We rent robot gluing cells to furniture and machine builders. We need a heated glue gun for the robot arm: an applicator head that starts and stops a bead of thick glue, which hardens in moist air. A dosing unit sets the flow and the robot makes the path.

Our cells go to crews who have never seen them, who crash nozzles and let glue harden. So the gun must stay shut without air or power, also while its outlet is being changed. A worn glue seal must show before glue reaches the drive. Wear parts must come out with hand tools while the gun stays on the robot. Hot surfaces carry the ISO 7010 sign. This is a premium product, since downtime costs us more than the gun.

The maker is a general machine shop with milling, turning, grinding and sheet work, and has suppliers for castings, mouldings, springs, heat treatment, coatings and catalogue parts.

| Target or limit | Value |
|---|---|
| Volume | 400 a year |
| Glue pressure | 250 bar working, 315 bar highest |
| Glue temperature | 50 to 60 °C up to the outlet, also after a pause |
| Warm-up from 20 °C | 10 min, on 150 W at 230 V |
| Start or stop after the signal | 60 ms |
| Bead at the outlet | 1.4 to 2 mm |
| Nozzle | reaches 150 mm ahead of the body, through a 30 mm opening |
| Sideways knock on the outlet | 200 N |
| Mass | 4.5 kg |
| Envelope with its own air lines, plant plugs off | 450 x 170 x 140 mm |
| Supplies | air at 6 bar (6.9 highest), 6 mm tube; 24 V DC, M8 plug; mains, M12 S-coded plug |
| Mounting face, on the dosing unit's heated block | M8 threads at x ±15, y 0 and 38; 6 mm glue port at x 0, y 29; 5 mm pins at (15, 27) and (-15, 49); y runs away from the outlet |

The designer's answer:

**Where the glue has to stop**

The first choice is where to shut the flow. A valve inside the body would be short and warm, but the whole nozzle would then lie open behind the outlet. An 8 mm bore 160 mm long holds 8 cm³, which oozes after every stop. I put the seat near the outlet instead and run a long needle to it. About 0.4 cm³ then lies ahead of the seat, mostly in the tip's 3 mm bore and the seat's key socket.

The seat is a screwed-in piece with a carbide ring, and the needle carries a 3.5 mm carbide ball. The seat screws into the nozzle tube, not the tip, so the gun stays shut with the tip off. A union nut holds the tip. O-rings on tip and seat keep glue off both threads, so they still undo after a hire.

The nut is the widest thing out front, 27 mm over its turned corners. The tube is 20 mm in diameter and puts the tip 173 mm ahead of the body. A 200 N knock bends it hardest in the thread relief at its root, 14.4 mm outside and 9.2 mm inside: 200 N x 177 mm / 244 mm³ = 145 MPa, against about 240 MPa yield for 303 stainless.

The needle is pushed shut with up to 1,720 N (1,097 N of air at 6.9 bar and 619 N of spring). At 3.96 mm diameter, with guides only at the seat and in the body, 189 mm would be free and it would buckle at about 670 N. A third guide in the tube's root cuts the longest span to 98 mm, which bears about 2,450 N taken as pinned. The guides are slotted bronze, so glue passes them.

**Force to open and shut**

At 315 bar the glue pushes the open needle back with 12.3 mm² x 31.5 MPa = 388 N. I allow 150 N for seal drag, an estimate. The spring must therefore give 538 N at its weakest, which is when shut. With 4.5 mm wire and 32.6 N/mm, fitted 17 mm shorter than free, it would give 555 N, and a little more drag would use up the 17 N over. I fit it 19 mm shorter, which gives 619 N. Three millimetres of stroke raise that to 717 N.

To open without help from glue pressure, air must beat 717 + 150 = 867 N. A 40 mm bore gives about 745 N at 6 bar and may not even start the needle, which takes 769 N; 45 mm gives 945 N. Air also works behind the piston to speed the closing.

The 5/2 solenoid valve could sit in the cabinet, but 5 m of 4 mm bore hose holds 63 cm³, and the piston sweeps under 5 cm³. I mount the valve on the gun, with two short hoses. A 5 mm acetal plate keeps the body's heat from it. With the coil off, air goes to the closing side.

An M6 set screw in the end cover stops the piston, and a sealing nut locks it. The needle bottoms in the piston, so nothing is adjusted there.

**The body**

I stack four blocks, 65 mm square: front, middle, cylinder and end cover. Each bore is then short and open to a tool, and the seals lie at a joint. Four M6 screws pull the first three together, and four M5 hold the cover.

Front and middle blocks hold glue and are 303 stainless. The thinnest wall, 2.5 mm between the seal bore and a mounting hole, sees about 119 MPa at 315 bar if I treat it as a ring. That pulses with the dosing, and the edges of the hole raise it; 6061, with a fatigue strength near 100 MPa, would leave little margin. Cylinder and cover hold only air and oil, so they are 6061, black anodised. In stainless they would add about 1.7 kg and break the mass limit.

At 400 a year I mill the blocks from bar. A casting would still need every bore, thread and joint face machined. The turned pieces come from bar too. The joint faces of the stainless blocks are ground, because the glue crosses one on a face O-ring.

**Keeping glue out of the drive**

One seal between glue and air would fail unseen. I use a cartridge with two spring-energised PTFE lip seals and oil between them. The oil starts at the first seal's back-up ring, 1.5 mm long, so the 3 mm stroke carries the needle's film of glue into oil, not moist air. A clear tube with a vented cap stands on the chamber: a leak shows there and builds no pressure. Behind the cartridge a bronze bush carries the air seal, and a 2 mm weep hole vents the room between.

**Heat**

One 150 W cartridge heater crosses the front block, slanted 15° so that about 8 mm of steel separates it from the glue bore. A Pt100 ends 8.5 mm from the same bore, so the thermostat reads what the glue there feels once the body is evenly warm. A 70 °C cut-out in the live lead covers a stuck relay, though the bore beside the heater may reach an estimated 90 °C before it opens. The cabinet therefore also drops a contactor when the Pt100 reads 60 °C, the top of the glue's range. At full power the bore beside the heater is likely past 60 °C by then, so the Pt100 has to move between heater and bore before a test can settle the limit.

I considered a heater sleeve on the nozzle. Four millimetres round a 20 mm tube makes 28 mm, which leaves no room for leads in a 30 mm opening and puts mains where the knocks come. The tube stays bare for now; what that costs stands below.

The mains wiring sits in an aluminium box on the side, earthed, on a silicone gasket that keeps the block seams outside. The sensor has its own plug. A turn of slack in the leads lets the box be laid aside without unwiring it.

**Building and servicing it**

The cartridge goes into the middle block. The cylinder follows with its bush, then the front block and the four long screws. Tube, seat, tip and nut go on from the front; needle with piston, spring and cover from the rear. The cover is first pressed 2 mm down on the spring by hand, against up to 65 N, so that its screws bite well and can draw it down the other 17 mm. Heater, box, plate, valve, hoses and labels come last.

On the robot, a spanner frees the tip and a 5 mm key the seat, with the glue pressure off. For the seals, I take off glue pressure and air, pull the mains plug, unscrew the sensor, lay the box aside and undo the four stack screws. The cylinder draws back while front and middle blocks stay bolted to the dosing unit.

**Against the brief**

- Volume: met, by bar work without dedicated moulds.
- Pressure: met against yield by calculation. The thinnest tube wall, 1.2 mm at the root O-ring, sees about 138 MPa of 240 MPa at 315 bar. The seal cartridge presses on the cylinder's aluminium step with 6 kN, about 115 MPa of 275 MPa. Fatigue isn't shown: how far the mounting hole's edges raise the pulsing 119 MPa has to be worked out before release. A proof test follows.
- Glue temperature: missed in a pause, and in warm-up. The body holds it once warm (during warm-up the bore beside the heater may reach an estimated 65 °C, so the thermostat throttles the heater early, which costs warm-up time), but the bare tip cools to an estimated 28 °C. The tube needs a thin 24 V heater with its own sensor, leads and guard included within the nut's 27 mm and clear of the spanner flats; its power has to be worked out, and it adds a plug. Whether it also keeps the tip at 50 °C from behind the nut is to be tested. Until then the controller purges well over the 7 cm³ in tube and tip before the next bead, by an amount to be tested: 7 cm³ of glue hold only about 15 J/K, the tube's 0.3 kg of steel 150 J/K.
- Warm-up: to be tested. 4 kg x 0.6 kJ/kg K x 30 K / 150 W = 8 min, without losses or throttling.
- Start and stop: to be tested. I expect 15 ms for the valve and 30 ms for 3 mm at 100 mm/s.
- Bead: the 1.6 mm orifice meets it; swelling of the glue is to be tested.
- Nozzle: met, 173 mm and 27 mm.
- Knock: not shown. Bending alone stays below yield, but glue pressure, the needle's push and the tightening of the thread add tension in the same relief, about 120 MPa. With the 145 MPa that passes yield, unless the tube's shoulder carries part of it. Its share has to be worked out, or the tube made of stronger steel, before a test. The copper tip's rim will dent: it needs a harder copper alloy, or the buyer's consent to a new tip after a knock.
- Mass: met, estimated at 4.0 kg of 4.5 kg, without the tube heater.
- Envelope: met, about 390 x 147 x 126 mm.
- Supplies and mounting: met for air, valve, mains and mounting face, provided the cabinet also has the contactor and a thermostat that reads the Pt100 and switches the heater. The brief lists neither the Pt100's M8 plug nor the one that the tube heater will add; the buyer must agree to both before release. The gun has the pin holes and the port seal in its underside.
- Shut without air or power: met once seated, where 315 bar needs only about 160 N. Closing from open at 315 bar leaves 81 N to spare, and at 250 bar about 160 N; air at 6 bar opens with 78 N over. All three rest on the estimate of seal drag, so closing and opening are to be tested; above about 228 N of drag, spring and piston bore must grow.
- Tip off: met, as the seat stays in the tube and the spring's 619 N face the same 160 N.
- Visible seal wear: met by the sight tube while the gun is upright. Tilted far over, it may lose oil through the vent, so the cap needs a vent that holds oil back, and other poses are to be tested.
- Wear parts on the robot: met, given about 210 mm free behind the gun to draw the needle out with the cylinder.
- Hot-surface sign: partly met. A label on the front block's valve side alone would leave four open sides without one, so the top carries a second of 25 mm, and the front, the rear and the terminal box carry one of 20 mm each. The nozzle has none; the guard of the tube heater must get it, in a size that fits.
- Cost: not costed.

One awkward spot remains. The oil drain lies beside the valve, and its key passes under the valve with 0.6 mm to spare and the front silencer with 1 mm.

**The cold tip**

The tube heater, with its sensor, leads, guard, label and plug, isn't in the model that follows. It holds up the gun's release, and so do the Pt100's new place, the test of the contactor's limit, the fatigue and knock sums and the buyer's consent to the plugs; the throttling can be set during the warm-up test.

design.py (build123d, millimetres) builds the pieces and their assembly, and ends with product, the parts list, where each made piece names the folder of its shop programs. Its other words: bodies: what moves as one, the first standing still; joins: how the copies of a body hold; joints: a tree, each at 0 in the pose drawn; stops: copies that meet at the end of a range; springs: their two ends; cables: drawn only; order: each copy with the way it comes from, and how far; show: about six seconds of the product at work; stands: false if it is held, hung or bolted down; mounted: what a wall, door or bench holds; along: threaded on before the wire is fixed; part_of: the larger machine; in_place: wound, tied or threaded where it sits; yearly: how many are made in a year; spec: the ratings, loads, sizes and flows of such a product; drives: what moves each axis; tools: tool points with their payload. Part 1 of 2:

FILE: design.py
"""Heated, air-operated needle-valve gun for high-viscosity adhesive.

y runs rearward along the needle from the front face, x toward the solenoid valve, z up from the mounting face.
Blocks have their origin where the needle enters them; turned pieces lie along their own z, front end at 0.
"""

import math

from build123d import *


# Threads: major diameter, pitch
M3, M4, M5, M6 = (3, 0.5), (4, 0.7), (5, 0.8), (6, 1)
G18 = (9.728, 0.907)  # ISO 228 G1/8
NUT_THREAD = (20, 1)
ROOT_THREAD = (16, 1)
SEAT_THREAD = (14, 1)
PLUG_THREAD = (12, 1)

# Grooves for O-rings of 1.5 cord, FKM 90 Shore A: squeezed 20%, filled 74%
CORD, GROOVE_W, GROOVE_DEPTH = 1.5, 2, 1.2
SLIP = 0.04  # off the shaft in a sliding fit
PRESS = 0.03  # on the shaft in a press fit, s6 in H7
END_PLAY = 0.3  # behind what is trapped in a bore, so that the joint faces close first
LEAD_IN, DRILL_POINT = 0.5, 140

# The section that all four blocks share
BODY = 65
AXIS_Z = BODY / 2
SIDE_BAND, SIDE_BEVEL, CORNER_R, EDGE = 32, 10, 2.5, 0.4
FRONT_L, MIDDLE_L, CYLINDER_L, COVER_L = 44, 34, 67, 32
MIDDLE_Y = FRONT_L
CYLINDER_Y = MIDDLE_Y + MIDDLE_L
COVER_Y = CYLINDER_Y + CYLINDER_L
REAR_Y = COVER_Y + COVER_L
STACK_PITCH, STACK_HOLE = 48, 6.4
STACK = [(i * STACK_PITCH / 2, k * STACK_PITCH / 2) for i in (1, -1) for k in (1, -1)]
DOWEL_D, DOWEL_L, DOWEL_TIGHT, DOWEL_FREE = 4, 10, 3.98, 4.03  # reamed tight in one block and free in the next
JOINT_DOWELS, CLOCK_DOWEL = [(12, 27), (-12, -27)], (14, 27)
MOUNT_XS, MOUNT_YS = (15, -15), (24, 62)
MOUNT_HOLE, MOUNT_BORE, MOUNT_DEPTH = 9, 14, 5  # for the bracket's four ISO 4762 M8 screws
MOUNT_DOWELS, MOUNT_DOWEL_D = [(15, 51), (-15, 73)], 5  # H7, for the bracket's two ISO 8734 pins, which hold the tip to 0.1 and the inlet on its port

# Front block
NOSE_W, NOSE_L, NOSE_CORNER, NOSE_ROOT_R = 58, 15, 5, 2
POCKET_FROM, POCKET_DEPTH, POCKET_R = 18.5, 6, 2
SLOT_W, SLOT_L, SLOT_DEPTH = 8, 31, 17.5
ACCESSORY_ZS, ACCESSORY_SINK = (12, -0.5, -13), 5.4
LUG_Y, LUG_Z, LUG_W, LUG_H = 10.5, -14.5, 7, 3
LUG_RELIEF = 3  # the root radius stops short of the lug
LABEL_SIDE, LABEL_R, LABEL_T, LABEL_Y, LABEL_Z = 26, 1, 0.2, 29.5, 27.5
TOP_LABEL_Y = 53  # on the middle block, between the mounting screws
SMALL_LABEL_SIDE, FRONT_LABEL, REAR_LABEL, BOX_LABEL = 21.5, (-18, -10), (0, -21), (70, -2.6)
WET_D = 8
SOCKET_D, SOCKET_DEPTH = 20.2, 2
ROOT_TAPPED, ROOT_DRILLED, PILOT_D, PILOT_DEPTH = 22, 24, 14, 32

# Middle block and seal cartridge
INLET_D, INLET_Y, INLET_RING, JOINT_RING = 6, 53, 9, 13
CARTRIDGE_D, CARTRIDGE_Y, CARTRIDGE_L, CARTRIDGE_RING = 16, 58, 50, 13.5
CARTRIDGE_GROOVES = (9, 46.5)
# The belt is wider, so that the last O-ring passes clear of the oil ports
BELT_D, BELT_FROM, BELT_TO, BELT_GROOVE, BELT_RING, BELT_BORE_L, OIL_HOLE = 18, 22, 38, 34, 15.5, 23.5, 3
LIP_D, LIP_L, BACKUP_L = 10, 4, 1.5
# The barrier oil stands on the wet seal's back-up ring, so that each stroke draws the needle's film of adhesive into it
WASH_NECK_D, WASH_NECK_L, WASH_D, WASH_END = 6, 1.5, 8, 14
# The guide bush slips into the cylinder's nose and carries the rod seal; what passes that or the oil's seal leaves by the weep hole
BUSH_D, BUSH_L, BUSH_GROOVE, BUSH_RING, ROD_SEAL_D, ROD_SEAL_L = 12, 11, 5.5, 9.5, 8, 3
GALLERY_BORE, GALLERY_L, WEEP_D, WEEP_AT = 13, 3.2, 2, 2
SEAL_POCKET = LIP_L + BACKUP_L + END_PLAY
CARTRIDGE_END = CARTRIDGE_Y + CARTRIDGE_L
CARTRIDGE_SEAT_L = CYLINDER_Y - CARTRIDGE_Y + END_PLAY
BUSH_SEAT_L = BUSH_L + END_PLAY
WEEP_Y = CARTRIDGE_END + WEEP_AT

# Cylinder and cover
OIL_Y = 98.5
OPEN_PORT, SHUT_PORT = (-16, 110), (-11, 152.5)
DRAIN_D, DRAIN_DEPTH = 26, 4
AIR_D, AIR_LINK_Z = 4, 5
BORE_D, BORE_Y, ROD_HOLE = 45, 121, 6.5  # a drift through the rod hole pushes the guide bush out
SPIGOT_L, COVER_RING, SPRING_POCKET_D, COVER_WALL = 3, 50, 35, 8
COVER_HOLE, COVER_BORE, COVER_SINK = 5.5, 9.5, 12

# Nozzle
REACH = 173
TIP_D, CONE_L, COLLAR_D, TIP_SHOWN, ORIFICE_D = 4, 20, 12.6, 23, 1.6
FLANGE_D, FLANGE_L, TIP_SPIGOT_D, TIP_SPIGOT_L, TIP_RING, TIP_BORE, ORIFICE_L = 18, 3, 9, 6.5, 6.5, 3, 5
NUT_AF, NUT_D, NUT_L, NUT_NOSE_D, NUT_NOSE_L, NUT_HOLE, NUT_TURN = 24, 27, 30, 23, 2, 13, 50
NUT_WALL, NUT_RELIEF_D, NUT_RELIEF_W = 5, 20.4, 3
TUBE_D, TUBE_THREAD_L = 20, 30
FLATS_AF, FLATS_Y, FLATS_L, FLATS_TURN = 17, -46, 20, 47
ROOT_L, ROOT_RELIEF_D, PILOT_RING = 18, 14.4, 11.5
NOSE_BORE, NOSE_RING, NOSE_TAPPED, NOSE_DRILLED = 12, 9.5, 9.5, 12
SEAT_L, SEAT_THREAD_L, SEAT_GROOVE, SEAT_KEY, SEAT_KEY_L = 25, 8, 15.5, 5, 4
SEAT_RING_D, SEAT_RING_L, SEAT_RING_TIGHT, SEAT_BORE, SEAT_MOUTH, SEAT_ANGLE = 7, 4, 6.98, 2.5, 6, 60
GUIDE_D, GUIDE_L, GUIDE_BORE, GUIDE_WAY, FLUTE_W, FLUTE_SPAN, MID_GUIDE_DEPTH = 9, 6, 4.02, 9.2, 2, 7.2, 50
TIP_L = TIP_SHOWN + NUT_WALL + FLANGE_L + TIP_SPIGOT_L
NUT_Y = TIP_SHOWN - REACH
TUBE_Y = NUT_Y + NUT_WALL + FLANGE_L
SEAT_Y = TUBE_Y + END_PLAY
SEAT_RING_Z = SEAT_L - GUIDE_L - END_PLAY - SEAT_RING_L
SEAT_RING_Y = SEAT_Y + SEAT_RING_Z
NOSE_DEPTH = END_PLAY + SEAT_L
TUBE_SHOULDER = SOCKET_DEPTH - TUBE_Y
TUBE_L = PILOT_DEPTH - END_PLAY - TUBE_Y
TIP_GROOVE, PILOT_GROOVE = TIP_L - 3, TUBE_L - 3
GUIDE_YS = (SEAT_Y + SEAT_L - GUIDE_L, TUBE_Y + TUBE_L - MID_GUIDE_DEPTH, CARTRIDGE_Y + WASH_END)

# Needle, piston and spring
STROKE = 3  # as set by the stroke screw, which can give 2 to 4
NEEDLE_D, BALL_D, CUP_D, POINT_D, POINT_L = 4, 3.5, 3, 3.5, 1
LAND_D, NEEDLE_THREAD_L, PINTLE_D, PINTLE_L = 4.5, 11, 3, 4
TAPER = math.tan(math.radians(SEAT_ANGLE / 2))
BALL_Y = SEAT_RING_Y + SEAT_RING_L - SEAT_MOUTH / 2 / TAPER + BALL_D / 2 / math.sin(math.radians(SEAT_ANGLE / 2))
NEEDLE_Y = BALL_Y + BALL_D / math.sqrt(2) - CUP_D / 2  # the ball lies in a cup of 90 degrees
PISTON_GAP = 1.5  # to the floor of the bore with the needle seated; the lengths that add up to it stray by 0.7 at most
PISTON_D, PISTON_L, PISTON_FLOOR, PISTON_ALL, PISTON_Y = 44.6, 12, 5.5, 30, BORE_Y + PISTON_GAP
SPRING_SEAT_W, HUB_D, HUB_AF, HUB_FLATS_L = 8, 14, 12, 9
PISTON_TAPPED, NEEDLE_IN = 17, 20
NEEDLE_L = PISTON_Y + NEEDLE_IN - NEEDLE_Y
PISTON_CORD, PISTON_RING, PISTON_GROOVE, PISTON_GROOVE_D, PISTON_GROOVE_W = 2.5, 40, 3.2, 40.6, 3.3
BAND_GROOVE, BAND_D, BAND_W, BAND_PLAY = 8.5, 42, 4, 0.15  # the play takes up the offset between the bush and the bore
# 32.6 N/mm. Shut, 619 N stand against 388 N of adhesive at 315 bar and 150 N of seal drag; open, 717 N and the drag against 945 N of air at 6 bar
SPRING_WIRE, SPRING_D, SPRING_COILS, SPRING_FREE = 4.5, 34, 5, 60
SPRING_Y = PISTON_Y + PISTON_FLOOR
SPRING_L = REAR_Y - COVER_WALL - SPRING_Y
STROKE_SCREW_L, SEALING_NUT_H = 30, 6

# Insulating plate
PLATE_T, PLATE_Y, PLATE_LOBE_Y, PLATE_LOBE_Z = 5, 59, 87.5, 16
PLATE_END, PLATE_Z, PLATE_R = 151, 36, 3.5
PLATE_NOTCH_Y, PLATE_NOTCH_Z = 109.5, 41.5  # lets the drain plug out from behind the valve
PLATE_SCREW, PLATE_DOWEL = (82.5, 21), (82.5, 44)
PLATE_SUNK, PLATE_DOWEL_IN = [(116, 44), (140, 44)], 3
M3_HOLE, M3_SINK, INSERT_D, INSERT_L = 3.4, 6.72, 4, 4

# 5/2 solenoid valve, 14 mm series with G1/8 ports
VALVE_W, VALVE_Y, VALVE_END, VALVE_Z, VALVE_TOP = 14.5, 90.5, 151, 36, 66.5
VALVE_X = BODY / 2 + PLATE_T + VALVE_W / 2
VALVE_L, VALVE_H = VALVE_END - VALVE_Y, VALVE_TOP - VALVE_Z
VALVE_SCREWS = [(100, 61), (137, 61)]
OUTLET_YS, SUPPLY_Y, EXHAUST_YS = (110.5, 128.5), 123, (109, 137)
SILENCER_AF, SILENCER_CORNER = 12, 13.2  # the front one leaves 1 mm to the drain plug's key
CAP_L, CAP_H, CAP_SCREWS = 6.5, 35, [(-3.5, 24), (3.5, 24), (-3, 4.5)]
PILOT_L, COIL_L, COIL_Z, COIL_H, EBOX_L, EBOX_H, M8_Z = 6.5, 9, 4.5, 16.5, 9.5, 22, 18
CAP_NOTCH_Z, CAP_NOTCH_H, VALVE_PIN, VALVE_PIN_D, DIMPLE, DIMPLE_D = 1.5, 3, (65.3, 5.5), 2, (71.5, 12), 3.5
CLIP_Z, CLIP_W, CLIP_H, CLIP_T = 19, 2.5, 8, 0.4
M8_Y = VALVE_L + PILOT_L + COIL_L + EBOX_L
SPOOL_D, SPOOL_NECK, SPOOL_LAND, SPOOL_STROKE, SPOOL_Z = 8, 4, 2.5, 4, 15
GALLERY_D, GALLERY_W, GALLERIES = 11, 3.5, [15.5 + 7.5 * k for k in range(5)]

# Push-in fittings and 6 x 4 tube
HOSE_D, HOSE_BORE = 6, 4
FITTING_AF, FITTING_CORNER, STUD_L = 13, 14.4, 5
KNEE_H, KNEE_D, ELBOW_L, ELBOW_D, ELBOW_GRIP, ELBOW_HEX, ELBOW_NECK = 10.3, 7.8, 17.5, 10.4, 11, 4, 5.2
FITTING_H, RING_H, SIGHT_Z, SIGHT_L, SIGHT_CAP_Z = 12.5, 2.5, 67, 55, 110.5
SLEEVE_L, CAP_COLLET, WASHER_D, WASHER_T = 17, 2, 14, 1.2
TUBE_CAP_H, VENT_D = 13.5, 1.5
PORT_RING, NUT_RING, PORT_CORD, PORT_RECESS = 10, 5.8, 1, 0.8
SWIVEL_D, SWIVEL_L, RING_STEM_D, RING_STEM_L, COLLET_D, COLLET_L = 5.6, 3, 8, 3, 9.6, 4
# Each elbow: where it is screwed in, and the heading of its tube
ELBOWS = {
    "open": ((*OPEN_PORT, BODY), 63),
    "shut": ((*SHUT_PORT, BODY), 72),
    "valve shut": ((VALVE_X, OUTLET_YS[0], VALVE_TOP), 56),
    "valve open": ((VALVE_X, OUTLET_YS[1], VALVE_TOP), 65),
}
SUPPLY_HEADING = 76
# Each tube: its first elbow; a point before its sleeve, the sleeve's middle and a point after it, each with its heading; its last elbow
INNER_HOSE = ("open", ((8, 164, 75.5), 64), ((38, 191, 76), 5), ((63, 174, 76.5), -92), "valve open")
OUTER_HOSE = ("shut", ((3, 191, 75.5), 55), ((32, 211, 76), 12), ((75, 180, 76.5), -90), "valve shut")

# Terminal box; places on the far side are (y, height over the needle)
BOX_Y, BOX_H, BOX_STAND, BOX_R = 16, 26, 25, 3
GASKET_T, GASKET_FITTED = 1.5, 1.3
BOX_DEPTH = BOX_STAND - GASKET_FITTED
BOX_L, BOX_WALL, BOX_REAR_WALL, BOX_POST, BOX_INNER_R, BOX_LEDGE, BOX_LEDGE_L = 90, 2.5, 5, 7.5, 3.5, 15.5, 38
BOX_SCREWS, BOX_BORE, BOX_SINK = [(22, 7), (98, -7)], 6, 5
HEATER, HEATER_D, HEATER_L, HEATER_SLANT = (37, -7), 6.5, 50, 15  # it slants down, and passes the wet bore behind 8 mm of steel
SENSOR, SENSOR_D, SENSOR_IN = (37, -0.5), 3, 20
RETAINER_Y, RETAINER_L, RETAINER_W, RETAINER_T, RETAINER_R, LEAD_HOLE = 31.5, 44, 20.4, 3, 2, 5
RETAINER_SCREWS = [(37, 6.5), (72, 6.5)]
CUTOUT, CUTOUT_D, CUTOUT_H, TAB_PITCH, TAB_L, TAB_W, TAB_H = (25, -4), 11, 7, 4.4, 6, 3.6, 5
EARTH, BOX_EARTH, EARTH_LUG_T, LOCK_WASHER_T, EARTH_SPACER_D, EARTH_SPACER_H = (66.5, 0), (39, 6.5), 0.8, 0.5, 8, 5
TERMINAL, TERMINAL_L, TERMINAL_W, TERMINAL_H, TERMINAL_POLE = (54, 0), 12, 18, 9, 5.5
PLUG_X, PLUG_Z, PLUG_TAIL, PLUG_RING = 12, 3, 7, 12
WIRE_D, SLACK_Y, SLACK_R = 1.8, 84, 6.2  # 0.75 mm2 in PTFE, 600 V
RETAINER_TOP = GASKET_FITTED + RETAINER_T
HEATER_WAY = (-math.cos(math.radians(HEATER_SLANT)), 0, math.sin(math.radians(HEATER_SLANT)))
HEATER_SUNK = HEATER_D / 2 * math.tan(math.radians(HEATER_SLANT))  # its rim is flush at one side

# Stepped holes: (diameter, depth) from the face
DOWEL_HOLE = [(DOWEL_TIGHT, 5.5), (3.8, 6.5)]
FREE_DOWEL_HOLE = [(DOWEL_FREE, 5.5), (3.8, 6.5)]
PLATE_DOWEL_HOLE = [(DOWEL_TIGHT, 7.5), (3.8, 8.5)]
MOUNT_DOWEL_HOLE = [(MOUNT_DOWEL_D, 8), (4.8, 9)]
LAND_HOLE = [(LAND_D, 7.5), (4.3, 8)]
HEATER_HOLE = [(HEATER_D, 2 * HEATER_SUNK + HEATER_L + END_PLAY), (6.3, 2 * HEATER_SUNK + HEATER_L + 1.5)]
SENSOR_HOLE = [(SENSOR_D + 0.1, SENSOR_IN + 0.5)]
M3_DEPTH, M4_DEPTH, PORT_DEPTH, STACK_DEPTH, COVER_DEPTH, BOX_EARTH_DEPTH = 8, 7.5, 7, 20, 22, 5.5

ON_FACE = (Align.CENTER, Align.CENTER, Align.MIN)
IN_FACE = (Align.CENTER, Align.CENTER, Align.MAX)
FRONT, REAR, UP, DOWN, NEAR, FAR = (0, -1, 0), (0, 1, 0), (0, 0, 1), (0, 0, -1), (1, 0, 0), (-1, 0, 0)


# Shared features

def facing(way, at, turn=0):
    """A place whose z points along way."""
    return Location(Plane(at, x_dir=(0, 1, 0) if way[0] else (1, 0, 0), z_dir=way)) * Rot(0, 0, turn)


def tap_drill(thread):
    return round(thread[0] - thread[1], 1)


def tapped(thread, depth):
    """The steps of a blind tapped hole, drilled three pitches deeper."""
    return [(thread[0], depth), (tap_drill(thread), round(depth + 3 * thread[1], 1))]


def holes(way, points, steps, mouth=0):
    """Stepped holes in the face that looks along way; mouth is their chamfer."""
    with Locations(*[facing(way, at) for at in points]):
        for d, depth in steps:
            Cylinder(d / 2, depth, align=IN_FACE, mode=Mode.SUBTRACT)
        if mouth:
            Cone(steps[0][0] / 2, steps[0][0] / 2 + mouth, mouth, align=IN_FACE, mode=Mode.SUBTRACT)


def half_section(points, plane=Plane.XZ):
    """The outline (radius, z) of a turned piece."""
    with BuildSketch(plane) as sketch:
        with BuildLine():
            Polyline(*points, close=True)
        make_face()
    return sketch.sketch


def groove(z, root_d, width=GROOVE_W):
    """A groove round a turned piece."""
    revolve(half_section([(root_d / 2, z - width / 2), (BODY, z - width / 2), (BODY, z + width / 2), (root_d / 2, z + width / 2)]), Axis.Z, mode=Mode.SUBTRACT)


def face_groove_d(ring):
    """The middle diameter of the face groove for an O-ring of that bore; the outer wall grips the ring."""
    return ring + 2 * CORD - GROOVE_W - 0.2


def face_groove(way, at, ring):
    with BuildSketch(Plane(facing(way, at))) as sketch:
        Circle((face_groove_d(ring) + GROOVE_W) / 2)
        Circle((face_groove_d(ring) - GROOVE_W) / 2, mode=Mode.SUBTRACT)
    extrude(sketch.sketch, amount=-GROOVE_DEPTH, mode=Mode.SUBTRACT)


def hexagon(across, z=0, corner=None):
    """A hexagon at height z, its corners turned to a diameter."""
    with BuildSketch(Plane.XY.offset(z)) as sketch:
        RegularPolygon(across / 2, 6, major_radius=False)
        if corner:
            Circle(corner / 2, mode=Mode.INTERSECT)
    return sketch.sketch


def section_corners():
    """The body's outline: (x, z, corner radius), anticlockwise."""
    half, band = BODY / 2, SIDE_BAND / 2
    top = half - (half - band) * math.tan(math.radians(SIDE_BEVEL))
    near = [(top, -half, CORNER_R), (half, -band, 0), (half, band, 0), (top, half, CORNER_R)]
    return near + [(-x, -z, r) for x, z, r in near]


def block(length):
    """A length of the body's section from y = 0, its end edges broken."""
    with BuildPart() as part:
        with BuildSketch(Plane.XZ) as sketch:
            Polygon(*[corner[:2] for corner in section_corners()], align=None)
            fillet([v for v in sketch.vertices() if abs(v.Y) > SIDE_BAND / 2 + 1], CORNER_R)
        extrude(amount=-length)
        ends = part.faces().sort_by(Axis.Y)
        chamfer(ends[0].edges() + ends[-1].edges(), EDGE)
    return part.part


def on_end(points, y):
    return [(x, y, z) for x, z in points]


def on_far_side(points, origin_y):
    return [(-BODY / 2, y - origin_y, z) for y, z in points]


def on_valve_side(points):
    """Places (y, z) of the plate, in the cylinder's coordinates."""
    return [(BODY / 2, y - CYLINDER_Y, z - AXIS_Z) for y, z in points]


def mount_points(y):
    return [(x, y, BODY / 2) for x in MOUNT_XS]


def nose_sides():
    """The six cut sides of the front block's nose: (angle of the normal from x, distance from the needle)."""
    corner = (NOSE_W / 2 + BODY / 2 - NOSE_CORNER) / math.sqrt(2)
    return [(0, NOSE_W / 2), (180, NOSE_W / 2)] + [(angle, corner) for angle in (45, 135, 225, 315)]


ACCESSORY_HOLES = [(NOSE_W / 2, NOSE_L / 2, z) for z in ACCESSORY_ZS]
MOUNT_DOWEL_HOLES = [(x, y - MIDDLE_Y, -BODY / 2) for x, y in MOUNT_DOWELS]
HEATER_MOUTH = Vector(-BODY / 2, *HEATER) + Vector(HEATER_WAY) * HEATER_SUNK
WEEP_MOUTH = (BODY / 2 - DRAIN_DEPTH, WEEP_Y - CYLINDER_Y, 0)
WEEP_DEPTH = WEEP_MOUTH[0] - BUSH_D / 2


# The body

def make_front_block():
    with BuildPart() as part:
        add(block(FRONT_L))
        # The narrower nose, with a radius at its root
        for angle, distance in nose_sides():
            with BuildSketch(Plane.XY.rotated((0, -angle, 0))) as side:
                with Locations((distance, NOSE_L)):
                    RectangleRounded(NOSE_L, 2 * NOSE_L, NOSE_ROOT_R, align=(Align.MIN, Align.MAX))
            extrude(amount=BODY, both=True, mode=Mode.SUBTRACT)
        # Stop lug beside the accessory holes
        with Locations((NOSE_W / 2, NOSE_L, LUG_Z)):
            Box(2 * LUG_H, NOSE_L - LUG_Y, LUG_W + 2 * LUG_RELIEF, align=(Align.MIN, Align.MAX, Align.CENTER), mode=Mode.SUBTRACT)
            Box(LUG_H, NOSE_L - LUG_Y, LUG_W, align=(Align.MIN, Align.MAX, Align.CENTER))
        holes(NEAR, ACCESSORY_HOLES, tapped(M4, M4_DEPTH), (ACCESSORY_SINK - M4[0]) / 2)
        # Pockets and holes for the stack screws
        with BuildSketch(Plane.XZ):
            with GridLocations(2 * POCKET_FROM + BODY / 2, 2 * POCKET_FROM + BODY / 2, 2, 2):
                RectangleRounded(BODY / 2, BODY / 2, POCKET_R)
        extrude(amount=-POCKET_DEPTH, mode=Mode.SUBTRACT)
        holes(FRONT, on_end(STACK, 0), [(STACK_HOLE, FRONT_L)])
        # Top slot and mounting holes
        with BuildSketch(Plane.XY.offset(BODY / 2)):
            SlotOverall(2 * SLOT_L, SLOT_W, rotation=90)
        extrude(amount=-SLOT_DEPTH, mode=Mode.SUBTRACT)
        holes(UP, mount_points(MOUNT_YS[0]), [(MOUNT_BORE, MOUNT_DEPTH), (MOUNT_HOLE, BODY)], EDGE)
        # Socket of the nozzle tube and wet bore
        holes(FRONT, [(0, 0, 0)], [(SOCKET_D, SOCKET_DEPTH), (tap_drill(ROOT_THREAD), ROOT_DRILLED), (WET_D, FRONT_L)], LEAD_IN)
        holes(FRONT, [(0, SOCKET_DEPTH, 0)], [(ROOT_THREAD[0], ROOT_TAPPED - SOCKET_DEPTH)], 0.1)
        holes(FRONT, [(0, ROOT_DRILLED, 0)], [(PILOT_D, PILOT_DEPTH - ROOT_DRILLED)], EDGE)
        holes(REAR, on_end(JOINT_DOWELS, FRONT_L), FREE_DOWEL_HOLE, EDGE)
        # Heater, sensor and fixings under the terminal box
        holes(HEATER_WAY, [HEATER_MOUTH], HEATER_HOLE)
        holes(FAR, on_far_side([SENSOR], 0), SENSOR_HOLE, EDGE)
        holes(FAR, on_far_side([RETAINER_SCREWS[0], BOX_SCREWS[0]], 0), tapped(M3, M3_DEPTH))
        holes(FAR, on_far_side([CUTOUT], 0), tapped(M4, M4_DEPTH))
    return part.part


def make_middle_block():
    with BuildPart() as part:
        add(block(MIDDLE_L))
        holes(FRONT, on_end(STACK, 0), [(STACK_HOLE, MIDDLE_L)])
        holes(UP, mount_points(MOUNT_YS[1] - MIDDLE_Y), [(MOUNT_BORE, MOUNT_DEPTH), (MOUNT_HOLE, BODY)], EDGE)
        # Cartridge seat, wet bore and adhesive inlet
        holes(REAR, [(0, MIDDLE_L, 0)], [(CARTRIDGE_D, CARTRIDGE_SEAT_L), (WET_D, MIDDLE_L)], 2 * LEAD_IN)
        holes(DOWN, [(0, INLET_Y - MIDDLE_Y, -BODY / 2)], [(INLET_D, BODY / 2)])
        face_groove(DOWN, (0, INLET_Y - MIDDLE_Y, -BODY / 2), INLET_RING)
        holes(DOWN, MOUNT_DOWEL_HOLES, MOUNT_DOWEL_HOLE, EDGE)
        face_groove(FRONT, (0, 0, 0), JOINT_RING)
        holes(FRONT, on_end(JOINT_DOWELS, 0), DOWEL_HOLE, EDGE)
        holes(REAR, on_end([CLOCK_DOWEL], MIDDLE_L), DOWEL_HOLE, EDGE)
        # Fixings under the terminal box
        holes(FAR, on_far_side([TERMINAL, RETAINER_SCREWS[1]], MIDDLE_Y), tapped(M3, M3_DEPTH))
        holes(FAR, on_far_side([EARTH], MIDDLE_Y), tapped(M4, M4_DEPTH))
    return part.part


def make_cylinder_body():
    oil_y, (air_x, air_y) = OIL_Y - CYLINDER_Y, (OPEN_PORT[0], OPEN_PORT[1] - CYLINDER_Y)
    with BuildPart() as part:
        add(block(CYLINDER_L))
        # Cartridge seat, weep gallery, seat of the guide bush, and piston bore
        holes(FRONT, [(0, 0, 0)], [(BELT_D, BELT_BORE_L), (ROD_HOLE, CYLINDER_L)], 2 * LEAD_IN)
        holes(FRONT, [(0, BELT_BORE_L, 0)], [(CARTRIDGE_D, CARTRIDGE_END - CYLINDER_Y - BELT_BORE_L)], LEAD_IN)
        holes(FRONT, [(0, CARTRIDGE_END - CYLINDER_Y, 0)], [(GALLERY_BORE, GALLERY_L)])
        holes(FRONT, [(0, CARTRIDGE_END - CYLINDER_Y + GALLERY_L, 0)], [(BUSH_D, BUSH_SEAT_L - GALLERY_L)], EDGE)
        holes(REAR, [(0, CYLINDER_L, 0)], [(BORE_D, COVER_Y - BORE_Y)], 2 * LEAD_IN)
        face_groove(REAR, (0, CYLINDER_L, 0), COVER_RING)
        holes(FRONT, on_end(STACK, 0), tapped(M6, STACK_DEPTH))
        holes(REAR, on_end(STACK, CYLINDER_L), tapped(M5, COVER_DEPTH))
        holes(FRONT, on_end([CLOCK_DOWEL], 0), FREE_DOWEL_HOLE, EDGE)
        holes(REAR, on_end([CLOCK_DOWEL], CYLINDER_L), DOWEL_HOLE, EDGE)
        # Opening air: down from the port, then rearward into the floor of the bore
        holes(UP, [(air_x, air_y, BODY / 2)], tapped(G18, PORT_DEPTH) + [(AIR_D, BODY / 2 - AIR_LINK_Z + AIR_D / 2)])
        holes(REAR, [(air_x, BORE_Y - CYLINDER_Y, AIR_LINK_Z)], [(AIR_D, BORE_Y - OPEN_PORT[1])])
        # Barrier oil: sight tube above, drain in a recess on the valve side
        holes(UP, [(0, oil_y, BODY / 2)], tapped(G18, PORT_DEPTH) + [(AIR_D, BODY / 2)])
        holes(NEAR, [(BODY / 2, oil_y, 0)], [(DRAIN_D, DRAIN_DEPTH)])
        holes(NEAR, [(BODY / 2 - DRAIN_DEPTH, oil_y, 0)], tapped(G18, PORT_DEPTH) + [(AIR_D, BODY / 2 - DRAIN_DEPTH)])
        holes(NEAR, [WEEP_MOUTH], [(WEEP_D, WEEP_DEPTH)])
        # Fixings of the terminal box and the insulating plate
        holes(FAR, on_far_side([BOX_SCREWS[1]], CYLINDER_Y), tapped(M3, M3_DEPTH))
        holes(NEAR, on_valve_side([PLATE_SCREW, *PLATE_SUNK]), tapped(M3, M3_DEPTH))
        holes(NEAR, on_valve_side([PLATE_DOWEL]), PLATE_DOWEL_HOLE, EDGE)
    return part.part


def make_end_cover():
    with BuildPart() as part:
        add(block(COVER_L))
        # Spigot, spring pocket and thread of the stroke screw
        with Locations(facing(FRONT, (0, 0, 0))):
            Cylinder((BORE_D - SLIP) / 2, SPIGOT_L, align=ON_FACE)
        chamfer(part.faces().sort_by(Axis.Y)[0].edges(), LEAD_IN)
        holes(FRONT, [(0, -SPIGOT_L, 0)], [(SPRING_POCKET_D, SPIGOT_L + COVER_L - COVER_WALL), (M6[0], SPIGOT_L + COVER_L)], LEAD_IN)
        holes(REAR, on_end(STACK, COVER_L), [(COVER_BORE, COVER_SINK), (COVER_HOLE, COVER_L)])
        holes(FRONT, on_end([CLOCK_DOWEL], 0), FREE_DOWEL_HOLE, EDGE)
        # Closing air
        holes(UP, [(SHUT_PORT[0], SHUT_PORT[1] - COVER_Y, BODY / 2)], tapped(G18, PORT_DEPTH) + [(AIR_D, BODY / 2 - AIR_LINK_Z)])
    return part.part


# The nozzle; profiles are (radius, z)

def shaft_r(d):
    return (d - SLIP) / 2


def ring_root(bore):
    """The groove's root diameter for an O-ring that seals in that bore."""
    return bore - 2 * GROOVE_DEPTH


FLANGE_Z = TIP_SHOWN + NUT_WALL
TIP_FRONT = [(TIP_D / 2 - 0.3, 0), (TIP_D / 2, 0.3), (COLLAR_D / 2, CONE_L), (COLLAR_D / 2, FLANGE_Z), (FLANGE_D / 2, FLANGE_Z)]
TIP_REAR = [(FLANGE_D / 2, FLANGE_Z + FLANGE_L), (shaft_r(TIP_SPIGOT_D), FLANGE_Z + FLANGE_L), (shaft_r(TIP_SPIGOT_D), TIP_L - LEAD_IN), (shaft_r(TIP_SPIGOT_D) - LEAD_IN, TIP_L)]
TIP_PASSAGE = [(TIP_BORE / 2, TIP_L), (TIP_BORE / 2, ORIFICE_L),
               (ORIFICE_D / 2, ORIFICE_L - (TIP_BORE - ORIFICE_D) / 2 / math.tan(math.radians(DRILL_POINT / 2))), (ORIFICE_D / 2, 0)]


def make_tip():
    # The nut clamps its flange on the tube's end, and its spigot seals in the seat's mouth, so that the threads stay dry
    with BuildPart() as part:
        revolve(half_section([*TIP_FRONT, *TIP_REAR, *TIP_PASSAGE]), Axis.Z)
        groove(TIP_GROOVE, ring_root(TIP_SPIGOT_D))
    return part.part


NUT_OUTSIDE = [(NUT_NOSE_D / 2, 0), (NUT_D / 2, NUT_NOSE_L), (NUT_D / 2, NUT_L - 1.5), (NUT_D / 2 - 2.5, NUT_L)]


def make_union_nut():
    with BuildPart() as part:
        extrude(hexagon(NUT_AF), amount=NUT_L)
        revolve(half_section([(0, 0), *NUT_OUTSIDE, (0, NUT_L)]), Axis.Z, mode=Mode.INTERSECT)
        holes(UP, [(0, 0, NUT_L)], [(NUT_THREAD[0], NUT_L - NUT_WALL), (NUT_HOLE, NUT_L)], 0.2)
        holes(UP, [(0, 0, NUT_WALL + NUT_RELIEF_W)], [(NUT_RELIEF_D, NUT_RELIEF_W)])
    return part.part


ROOT_END = TUBE_SHOULDER + ROOT_L
TUBE_FRONT = [(TUBE_D / 2 - 0.8, 0), (TUBE_D / 2, 0.8)]
TUBE_ROOT = [(TUBE_D / 2, TUBE_SHOULDER - 0.3), (TUBE_D / 2 - 0.3, TUBE_SHOULDER), (ROOT_THREAD[0] / 2, TUBE_SHOULDER), (ROOT_THREAD[0] / 2, ROOT_END - 0.8),
             (ROOT_THREAD[0] / 2 - 0.8, ROOT_END), (shaft_r(PILOT_D), ROOT_END), (shaft_r(PILOT_D), TUBE_L - LEAD_IN), (shaft_r(PILOT_D) - LEAD_IN, TUBE_L)]


def guide_seat(depth):
    """The steps of a deep seat for a needle guide: its free way in, and the length that grips it."""
    return [(GUIDE_WAY, depth - GUIDE_L), (GUIDE_D, depth)]


MID_GUIDE_HOLE = [*guide_seat(MID_GUIDE_DEPTH), (GUIDE_D - 0.5, MID_GUIDE_DEPTH + 0.5)]


def make_nozzle_tube():
    with BuildPart() as part:
        revolve(half_section([(0, 0), *TUBE_FRONT, *TUBE_ROOT, (0, TUBE_L)]), Axis.Z)
        groove(TUBE_SHOULDER + GROOVE_W / 2, ROOT_RELIEF_D)
        groove(PILOT_GROOVE, ring_root(PILOT_D))
        # The seat screws in at the nose, and a guide is pressed in from the root
        holes(DOWN, [(0, 0, 0)], [(SEAT_THREAD[0], NOSE_TAPPED), (tap_drill(SEAT_THREAD), NOSE_DRILLED), (WET_D, TUBE_L)], 0.2)
        holes(DOWN, [(0, 0, NOSE_DRILLED)], [(NOSE_BORE, NOSE_DEPTH - NOSE_DRILLED)], LEAD_IN)
        holes(UP, [(0, 0, TUBE_L)], MID_GUIDE_HOLE, EDGE)
        # Spanner flats
        with Locations((0, 0, FLATS_Y - TUBE_Y)):
            with PolarLocations(FLATS_AF / 2, 2):
                Box(TUBE_D, TUBE_D, FLATS_L, align=(Align.MIN, Align.CENTER, Align.MIN), mode=Mode.SUBTRACT)
    return part.part


def plain_outside(r, length, lead=LEAD_IN):
    return [(r - lead, 0), (r, lead), (r, length - lead), (r - lead, length)]


SEAT_R, SEAT_THREAD_R = shaft_r(NOSE_BORE), SEAT_THREAD[0] / 2
SEAT_FRONT = [(SEAT_THREAD_R - 0.8, 0), (SEAT_THREAD_R, 0.8)]
SEAT_REAR = [(SEAT_THREAD_R, SEAT_THREAD_L - 0.8), (SEAT_THREAD_R - 0.8, SEAT_THREAD_L), (SEAT_R, SEAT_THREAD_L), (SEAT_R, SEAT_L - EDGE), (SEAT_R - EDGE, SEAT_L)]
SEAT_SOCKET, SEAT_KEY_HOLE = SEAT_KEY + 0.05, TIP_SPIGOT_L + SEAT_KEY_L + 1


def make_seat():
    # Screwed home on the floor of the tube's nose, so that the gun stays shut with its tip off; its thread lets it in one way only
    with BuildPart() as part:
        revolve(half_section([(0, 0), *SEAT_FRONT, *SEAT_REAR, (0, SEAT_L)]), Axis.Z)
        groove(SEAT_GROOVE, ring_root(NOSE_BORE))
        # In front the tip's spigot, and a socket for an ISO 2936 key
        holes(DOWN, [(0, 0, 0)], [(TIP_SPIGOT_D, TIP_SPIGOT_L), (SEAT_KEY, SEAT_KEY_HOLE), (TIP_BORE, SEAT_L)], LEAD_IN)
        extrude(hexagon(SEAT_SOCKET, TIP_SPIGOT_L), amount=SEAT_KEY_L, mode=Mode.SUBTRACT)
        # Behind, the carbide ring, which needle and adhesive push onto its shoulder, and the guide that shuts it in
        holes(UP, [(0, 0, SEAT_L)], [(GUIDE_D, GUIDE_L)], 0.3)
        holes(UP, [(0, 0, SEAT_L - GUIDE_L)], [(SEAT_RING_TIGHT, SEAT_L - GUIDE_L - SEAT_RING_Z)], 0.3)
    return part.part


def make_seat_ring():
    # Sold ground to k5 outside, and lapped with its ball to a band 0.3 wide
    cone = [(SEAT_MOUTH / 2, SEAT_RING_L), (SEAT_BORE / 2, SEAT_RING_L - (SEAT_MOUTH - SEAT_BORE) / 2 / TAPER)]
    with BuildPart() as part:
        revolve(half_section([*plain_outside(SEAT_RING_D / 2, SEAT_RING_L, 0.2), *cone, (SEAT_BORE / 2, 0)]), Axis.Z)
    return part.part


GUIDE_OUTSIDE = plain_outside((GUIDE_D + PRESS) / 2, GUIDE_L, 0.3)


def make_needle_guide():
    # Adhesive or oil passes by the four slots; a drift from the other end takes it out
    with BuildPart() as part:
        revolve(half_section([(0, 0), *GUIDE_OUTSIDE, (0, GUIDE_L)]), Axis.Z)
        holes(UP, [(0, 0, GUIDE_L)], [(GUIDE_BORE, GUIDE_L)], 0.3)
        with BuildSketch():
            SlotOverall(FLUTE_SPAN, FLUTE_W)
            SlotOverall(FLUTE_SPAN, FLUTE_W, rotation=90)
        extrude(amount=GUIDE_L, mode=Mode.SUBTRACT)
    return part.part


# The needle and what guides, seals and drives it

PINTLE_Z = NEEDLE_L - PINTLE_L
NEEDLE_POINT = [(POINT_D / 2, 0), (shaft_r(NEEDLE_D), POINT_L)]
THREAD_Z, LAND_Z = PINTLE_Z - NEEDLE_THREAD_L, NEEDLE_L - NEEDLE_IN
NEEDLE_TAIL = [(shaft_r(LAND_D), LAND_Z), (shaft_r(LAND_D), THREAD_Z - 0.3), (M4[0] / 2, THREAD_Z), (M4[0] / 2, PINTLE_Z - (M4[0] - PINTLE_D) / 2), (PINTLE_D / 2, PINTLE_Z), (PINTLE_D / 2, NEEDLE_L)]


def make_needle():
    # The cup in its point takes the carbide ball; the land before its thread centres the piston
    with BuildPart() as part:
        revolve(half_section([(0, CUP_D / 2), (CUP_D / 2, 0), *NEEDLE_POINT, (shaft_r(NEEDLE_D), LAND_Z), *NEEDLE_TAIL, (0, NEEDLE_L)]), Axis.Z)
    return part.part


def make_needle_ball():
    with BuildPart() as part:
        Sphere(BALL_D / 2)
    return part.part


CARTRIDGE_R, BELT_R = shaft_r(CARTRIDGE_D), shaft_r(BELT_D)
CARTRIDGE_FRONT = [(CARTRIDGE_R - LEAD_IN, 0), (CARTRIDGE_R, LEAD_IN), (CARTRIDGE_R, BELT_FROM - 1), (BELT_R, BELT_FROM)]
CARTRIDGE_REAR = [(BELT_R, BELT_TO - LEAD_IN), (BELT_R - LEAD_IN, BELT_TO), (CARTRIDGE_R, BELT_TO), (CARTRIDGE_R, CARTRIDGE_L - 0.3), (CARTRIDGE_R - 0.3, CARTRIDGE_L)]


def make_seal_cartridge():
    with BuildPart() as part:
        revolve(half_section([(0, 0), *CARTRIDGE_FRONT, *CARTRIDGE_REAR, (0, CARTRIDGE_L)]), Axis.Z)
        for z in CARTRIDGE_GROOVES:
            groove(z, ring_root(CARTRIDGE_D))
        groove(BELT_GROOVE, ring_root(BELT_D))
        holes(DOWN, [(0, 0, 0)], [(LIP_D, SEAL_POCKET), (WASH_NECK_D, CARTRIDGE_L)], EDGE)
        # From the dry end: the second seal's pocket, the oil chamber, the guide's seat and the wash room
        holes(UP, [(0, 0, CARTRIDGE_L)], [(LIP_D, SEAL_POCKET), *guide_seat(CARTRIDGE_L - WASH_END), (WASH_D, CARTRIDGE_L - SEAL_POCKET - WASH_NECK_L)], EDGE)
        holes(NEAR, [(CARTRIDGE_D / 2, 0, OIL_Y - CARTRIDGE_Y)], [(OIL_HOLE, CARTRIDGE_D)])
    return part.part


BUSH_OUTSIDE = plain_outside(shaft_r(BUSH_D), BUSH_L, 0.3)
ROD_SEAL_POCKET = ROD_SEAL_L + END_PLAY


def make_guide_bush():
    with BuildPart() as part:
        revolve(half_section([(0, 0), *BUSH_OUTSIDE, (0, BUSH_L)]), Axis.Z)
        groove(BUSH_GROOVE, ring_root(BUSH_D))
        holes(UP, [(0, 0, BUSH_L)], [(ROD_SEAL_D, ROD_SEAL_POCKET), (NEEDLE_D, BUSH_L)], EDGE)
        holes(NEAR, [(BUSH_D / 2, 0, WEEP_AT)], [(WEEP_D, BUSH_D)])
    return part.part


def make_backup_ring():
    with BuildPart() as part:
        Cylinder(shaft_r(LIP_D), BACKUP_L, align=ON_FACE)
        Hole(NEEDLE_D / 2)
    return part.part


PISTON_FRONT = plain_outside(PISTON_D / 2, PISTON_L)
PISTON_REAR = [(HUB_D / 2, PISTON_L), (HUB_D / 2, PISTON_ALL - LEAD_IN), (HUB_D / 2 - LEAD_IN, PISTON_ALL)]


def make_piston():
    with BuildPart() as part:
        revolve(half_section([(0, 0), *PISTON_FRONT, *PISTON_REAR, (0, PISTON_ALL)]), Axis.Z)
        groove(PISTON_GROOVE, PISTON_GROOVE_D, PISTON_GROOVE_W)
        groove(BAND_GROOVE, BAND_D, BAND_W)
        # The needle is centred in the reamed mouth and screwed tight against the floor: nothing is set, and no air can pass
        holes(DOWN, [(0, 0, 0)], [*LAND_HOLE, (M4[0], PISTON_TAPPED), (tap_drill(M4), NEEDLE_IN)], EDGE)
        # Spring seat and spanner flats
        with BuildSketch(Plane.XY.offset(PISTON_L)):
            Circle(SPRING_POCKET_D / 2)
            Circle(SPRING_POCKET_D / 2 - SPRING_SEAT_W, mode=Mode.SUBTRACT)
        extrude(amount=PISTON_FLOOR - PISTON_L, mode=Mode.SUBTRACT)
        with Locations((0, 0, PISTON_ALL)):
            with PolarLocations(HUB_AF / 2, 2):
                Box(HUB_D, HUB_D, HUB_FLATS_L, align=(Align.MIN, Align.CENTER, Align.MAX), mode=Mode.SUBTRACT)
    return part.part


def sleeve(outside, bore, length):
    with BuildPart() as part:
        Cylinder(outside / 2, length, align=ON_FACE)
        Hole(bore / 2)
    return part.part


def make_closing_spring():
    # Its closed ends are ground flat, so that it stands square on the piston
    return sleeve(SPRING_D, SPRING_D - 2 * SPRING_WIRE, SPRING_L)


# Insulating plate and terminal box

def plate_corners():
    """The plate's outline in the product's y and z: (y, z, corner radius), anticlockwise."""
    return [(PLATE_Y, PLATE_LOBE_Z, 0), (PLATE_LOBE_Y, PLATE_LOBE_Z, 0), (PLATE_LOBE_Y, PLATE_NOTCH_Z, PLATE_R), (PLATE_NOTCH_Y, PLATE_NOTCH_Z, PLATE_R),
            (PLATE_NOTCH_Y, PLATE_Z, 0), (PLATE_END, PLATE_Z, 0), (PLATE_END, BODY, 0), (PLATE_Y, BODY, 0)]


def on_plate(points, z):
    return [(y - PLATE_Y, height - PLATE_LOBE_Z, z) for y, height in points]


def make_insulating_plate():
    with BuildPart() as part:
        with BuildSketch() as sketch:
            Polygon(*[at[:2] for at in on_plate([corner[:2] for corner in plate_corners()], 0)], align=None)
            fillet(sketch.vertices().group_by(Axis.Y)[-2], PLATE_R)
        extrude(amount=PLATE_T)
        holes(UP, on_plate([PLATE_SCREW], PLATE_T), [(M3_HOLE, PLATE_T)])
        # Under the valve: two countersunk screws and two brass inserts
        holes(UP, on_plate(PLATE_SUNK, PLATE_T), [(M3_HOLE, PLATE_T)], (M3_SINK - M3_HOLE) / 2)
        holes(DOWN, on_plate(VALVE_SCREWS, 0), [(INSERT_D, INSERT_L), (M3_HOLE, PLATE_T)])
        holes(DOWN, on_plate([PLATE_DOWEL], 0), [(DOWEL_D + 0.1, PLATE_DOWEL_IN + 0.5)])
    return part.part


def box_rooms():
    """Overlapping pockets (y0, y1, z0, z1, depth) that leave a screw post in two corners, and a ledge for the sensor and the box's earth screw."""
    front, rear, half, deep = BOX_WALL, BOX_L - BOX_REAR_WALL, BOX_H / 2 - BOX_WALL, BOX_DEPTH - BOX_WALL
    return [(front, BOX_L / 2, -half, half - BOX_POST, BOX_LEDGE), (front + BOX_POST, BOX_L / 2, -half, half, BOX_LEDGE),
            (BOX_LEDGE_L, rear - BOX_POST, -half, half, deep), (rear - 3 * BOX_POST, rear, BOX_POST - half, half, deep)]


BOX_HOLES = [(-BOX_DEPTH, y - BOX_Y, z) for y, z in BOX_SCREWS]
BOX_EARTH_HOLE = (-BOX_LEDGE, BOX_EARTH[0] - BOX_Y, BOX_EARTH[1])
BOX_SENSOR_HOLE = (-BOX_DEPTH, SENSOR[0] - BOX_Y, SENSOR[1])


def make_terminal_box():
    with BuildPart() as part:
        Box(BOX_DEPTH, BOX_L, BOX_H, align=(Align.MAX, Align.MIN, Align.CENTER))
        fillet(part.edges().filter_by(Axis.X), BOX_R)
        fillet(part.faces().sort_by(Axis.X)[0].edges(), BOX_R)
        # Open toward its gasket
        for y0, y1, z0, z1, depth in box_rooms():
            with BuildSketch(Plane.YZ):
                with Locations(((y0 + y1) / 2, (z0 + z1) / 2)):
                    RectangleRounded(y1 - y0, z1 - z0, BOX_INNER_R)
            extrude(amount=-depth, mode=Mode.SUBTRACT)
        holes(NEAR, [BOX_EARTH_HOLE], tapped(M3, BOX_EARTH_DEPTH))
        holes(FAR, BOX_HOLES, [(BOX_BORE, BOX_SINK), (M3_HOLE, BOX_DEPTH)])
        holes(FAR, [BOX_SENSOR_HOLE], [(M6[0], BOX_DEPTH - BOX_LEDGE)])
        holes(REAR, [(-PLUG_X, BOX_L, PLUG_Z)], [(PLUG_THREAD[0], BOX_REAR_WALL + BOX_INNER_R)])
    return part.part


def lead_at(height):
    """Where the heater's slanted axis stands at that height off the far side."""
    return (HEATER[0], HEATER[1] + height * math.tan(math.radians(HEATER_SLANT)))


def floor_holes(origin_y, lead_height, *more):
    """What passes both gasket and retainer, and more: (x, y, diameter) on a sheet that lies on the far side, its x rearward from origin_y."""
    passing = [(lead_at(lead_height), LEAD_HOLE), (SENSOR, SENSOR_D + 0.5), (EARTH, EARTH_SPACER_D + 0.5), *[(at, M3_HOLE) for at in (TERMINAL, *RETAINER_SCREWS)], *more]
    return [(y - origin_y, -z, d) for (y, z), d in passing]


GASKET_HOLES = floor_holes(BOX_Y, GASKET_T / 2, (CUTOUT, CUTOUT_D + 0.5), *[(at, M3_HOLE) for at in BOX_SCREWS])
RETAINER_HOLES = floor_holes(RETAINER_Y, RETAINER_TOP - RETAINER_T / 2)


def holed_sheet(length, width, corner, thickness, round_holes):
    with BuildPart() as part:
        with BuildSketch():
            RectangleRounded(length, width, corner, align=(Align.MIN, Align.CENTER))
            for x, y, d in round_holes:
                with Locations((x, y)):
                    Circle(d / 2, mode=Mode.SUBTRACT)
        extrude(amount=thickness)
    return part.part


def make_box_gasket():
    # The box's unbroken floor: the seams between the blocks pass under it and drain to the outside
    return holed_sheet(BOX_L, BOX_H, BOX_R, GASKET_T, GASKET_HOLES)


def make_heater_retainer():
    # An insulator on three screws: it keeps the heater in, bushes its leads, carries the terminal, and presses the gasket down between its holes and the seams
    return holed_sheet(RETAINER_L, RETAINER_W, RETAINER_R, RETAINER_T, RETAINER_HOLES)


# Standard parts

SOCKET_HEADS = {2: (3.8, 1.5), 3: (5.5, 2.5), 4: (7, 3), 5: (8.5, 4), 6: (10, 5)}  # ISO 4762: head, key


def make_socket_screw(d, length):
    head, key = SOCKET_HEADS[d]
    with BuildPart() as part:
        revolve(half_section([(0, -length), (0.4 * d, -length), (d / 2, 0.1 * d - length), (d / 2, 0), (head / 2, 0), (head / 2, 0.9 * d), (head / 2 - 0.1 * d, d), (0, d)]), Axis.Z)
        extrude(hexagon(key, d), amount=-0.55 * d, mode=Mode.SUBTRACT)
    return part.part


def make_sunk_screw(length):
    with BuildPart() as part:
        revolve(half_section([(0, -length), (M3[0] / 2, -length), (M3[0] / 2, (M3[0] - M3_SINK) / 2), (M3_SINK / 2, 0), (0, 0)]), Axis.Z)
        extrude(hexagon(2), amount=-1.3, mode=Mode.SUBTRACT)
    return part.part

def make_stroke_screw():
    with BuildPart() as part:
        Cylinder(M6[0] / 2, STROKE_SCREW_L, align=IN_FACE)
        chamfer(part.edges().sort_by(Axis.Z)[0], 0.6)
        extrude(hexagon(3), amount=-2.5, mode=Mode.SUBTRACT)
    return part.part


def make_nut(d, across, height):
    with BuildPart() as part:
        extrude(hexagon(across), amount=height)
        revolve(half_section([(d / 2, 0), *plain_outside(0.6 * across, height, 0.1 * across), (d / 2, height)]), Axis.Z, mode=Mode.INTERSECT)
    return part.part


def make_sealing_nut():
    with BuildPart() as part:
        add(make_nut(M6[0], 10, SEALING_NUT_H))
        holes(DOWN, [(0, 0, 0)], [(M6[0] + 2.6 * PORT_CORD, PORT_RECESS)])
    return part.part


def make_dowel():
    with BuildPart() as part:
        Cylinder(DOWEL_D / 2, DOWEL_L, align=ON_FACE)
        chamfer(part.edges().filter_by(GeomType.CIRCLE), 0.4)
    return part.part


def make_insert():
    with BuildPart() as part:
        Cylinder(INSERT_D / 2, INSERT_L, align=IN_FACE)
        Hole(M3[0] / 2)
    return part.part


def make_o_ring(bore, cord=CORD):
    with BuildPart() as part:
        Torus((bore + cord) / 2, cord / 2)
    return part.part


def make_cup_seal(outside, length, squeeze):
    """A rod seal whose lips open toward -z."""
    inner, outer = shaft_r(NEEDLE_D), outside / 2
    with BuildPart() as part:
        revolve(half_section([(inner - squeeze, 0), (inner + 0.6, 0), (inner + 0.8, length / 2), (outer - 0.8, length / 2), (outer - 0.6, 0), (outer + squeeze, 0),
                              (outer, length), (inner, length)]), Axis.Z)
    return part.part


def make_wear_band():
    with BuildPart() as part:
        Cylinder((BORE_D - BAND_PLAY) / 2, BAND_W - 0.1)
        Hole(BAND_D / 2)
        Box(BORE_D, 1, BAND_W, align=(Align.MIN, Align.CENTER, Align.CENTER), mode=Mode.SUBTRACT)
    return part.part


def make_warning_label(side=LABEL_SIDE):
    # ISO 7010 W017, without its print
    with BuildPart() as part:
        with BuildSketch() as sketch:
            RegularPolygon(side / math.sqrt(3), 3, rotation=90)
            fillet(sketch.vertices(), LABEL_R)
        extrude(amount=LABEL_T)
    return part.part


# Push-in fittings: z = 0 is the face of the port

def port_stud():
    Cylinder(G18[0] / 2, STUD_L, align=IN_FACE)


def port_ring_recess(stud=G18, ring=PORT_RING):
    """The room under a head for its captive O-ring."""
    inner, outer = stud[0] / 2, max(ring, stud[0]) / 2 + PORT_CORD + 0.2
    revolve(half_section([(inner, 0), (outer, 0), (outer, PORT_RECESS), (inner, PORT_RECESS)]), Axis.Z, mode=Mode.SUBTRACT)


def make_elbow_stud():
    with BuildPart() as part:
        port_stud()
        extrude(hexagon(FITTING_AF, 0, FITTING_CORNER), amount=ELBOW_HEX)
        Cylinder(KNEE_D / 2, ELBOW_NECK, align=ON_FACE)
        Cylinder(SWIVEL_D / 2, ELBOW_NECK + SWIVEL_L, align=ON_FACE)
        port_ring_recess()
        Hole(HOSE_BORE / 2)
    return part.part


def make_elbow_body():
    knee, barrel, level = KNEE_D / 2, ELBOW_D / 2, Plane.XY.offset(KNEE_H)
    with BuildPart() as part:
        with BuildSketch(Plane.XZ):
            with Locations((0, ELBOW_NECK)):
                Rectangle(knee + 0.1, KNEE_H + knee + 0.1 - ELBOW_NECK, align=(Align.MIN, Align.MIN))
            fillet(vertices().group_by(Axis.Y)[-1].sort_by(Axis.X)[-1], knee - 0.2)
        revolve(axis=Axis.Z)
        revolve(half_section([(0, 0), (0, knee - 0.2), (4, knee - 0.2), (6.5, barrel), (ELBOW_L - 2, barrel), (ELBOW_L - 2, barrel - 0.8), (ELBOW_L - 1.4, barrel - 0.8),
                              (ELBOW_L - 1.4, barrel - 0.2), (ELBOW_L - 0.4, barrel - 0.2), (ELBOW_L, barrel - 0.6), (ELBOW_L, 0)], level), Axis((0, 0, KNEE_H), NEAR))
        holes(NEAR, [(ELBOW_L, 0, KNEE_H)], [(HOSE_D, ELBOW_GRIP), (HOSE_BORE - 0.2, ELBOW_L)])
        holes(DOWN, [(0, 0, ELBOW_NECK)], [(SWIVEL_D, SWIVEL_L), (HOSE_BORE, KNEE_H + HOSE_BORE / 2 - ELBOW_NECK)])
    return part.part


def make_straight_fitting():
    with BuildPart() as part:
        port_stud()
        revolve(half_section([(0, 0), (G18[0] / 2, 0), (G18[0] / 2, WASHER_T), (6, WASHER_T), (6, 9.5), (5.6, 10), (5.1, 10), (5.1, FITTING_H), (0, FITTING_H)]), Axis.Z)
        extrude(hexagon(FITTING_AF, WASHER_T, FITTING_CORNER), amount=5.8)
        holes(UP, [(0, 0, FITTING_H)], [(RING_STEM_D, RING_STEM_L), (HOSE_D, BODY + FITTING_H - SIGHT_Z), (HOSE_BORE, FITTING_H + STUD_L)])
    return part.part


def make_release_ring():
    with BuildPart() as part:
        revolve(half_section([(HOSE_D / 2, -RING_STEM_L), (RING_STEM_D / 2, -RING_STEM_L), (RING_STEM_D / 2, 0.7), (5.9, 0.7), (5.9, RING_H - 0.4), (5.5, RING_H),
                              (HOSE_D / 2 + 0.4, RING_H), (HOSE_D / 2, RING_H - 0.4)]), Axis.Z)
    return part.part


def make_cap_collet():
    with BuildPart() as part:
        Cylinder(5.3, CAP_COLLET, align=ON_FACE)
        Cylinder(COLLET_D / 2, CAP_COLLET + COLLET_L, align=ON_FACE)
        holes(DOWN, [(0, 0, 0)], [(RING_STEM_D, RING_STEM_L), (HOSE_D, CAP_COLLET + COLLET_L)])
    return part.part


def make_tube_cap():
    # Its vent keeps the oil chamber free of pressure, so that a worn seal only fills the sight tube and weeps here
    with BuildPart() as part:
        revolve(half_section([(VENT_D / 2, 0), (5.7, 0), (6.2, 4), (6.2, 8.5), (4.4, 10.2), (4.4, TUBE_CAP_H - 0.7), (3.8, TUBE_CAP_H), (VENT_D / 2, TUBE_CAP_H)]), Axis.Z)
        holes(DOWN, [(0, 0, 0)], [(COLLET_D, COLLET_L), (HOSE_D, SIGHT_Z + SIGHT_L - SIGHT_CAP_Z - CAP_COLLET)])
    return part.part


def make_silencer():
    with BuildPart() as part:
        port_stud()
        extrude(hexagon(SILENCER_AF, 0, SILENCER_CORNER), amount=3.8)
        revolve(half_section([(0, 3.8), (5.5, 3.8), (4.5, 4.8), (0, 5)]), Axis.Z)
        holes(DOWN, [(0, 0, -STUD_L)], [(6, STUD_L + 3.8)])
        # The pores of the sintered disc
        with PolarLocations(2, 6):
            Hole(0.6)
    return part.part


def make_drain_plug():
    # Pneumatic blanking plug, ISO 228 G1/8
    with BuildPart() as part:
        port_stud()
        Cylinder(7.5, DRAIN_DEPTH - 0.3, align=ON_FACE)
        chamfer(part.edges().sort_by(Axis.Z)[-1], 0.4)
        extrude(hexagon(5, DRAIN_DEPTH - 0.3), amount=-4, mode=Mode.SUBTRACT)
        port_ring_recess()
    return part.part


def heading(angle):
    return Vector(math.cos(math.radians(angle)), math.sin(math.radians(angle)), 0)


def elbow_mouth(name):
    """Where the tube leaves an elbow, and the way it points."""
    at, angle = ELBOWS[name]
    return Vector(at) + Vector(0, 0, KNEE_H) + heading(angle) * ELBOW_L, heading(angle)


def biarc(start, out, end, into):
    """The point at which two tangent arcs meet on the way from one heading to another."""
    chord, spread = end - start, 2 * (1 - out.dot(into))
    ahead = chord.dot(out + into)
    leg = (math.sqrt(ahead ** 2 + spread * chord.dot(chord)) - ahead) / spread
    return (start + end + (out - into) * leg) / 2
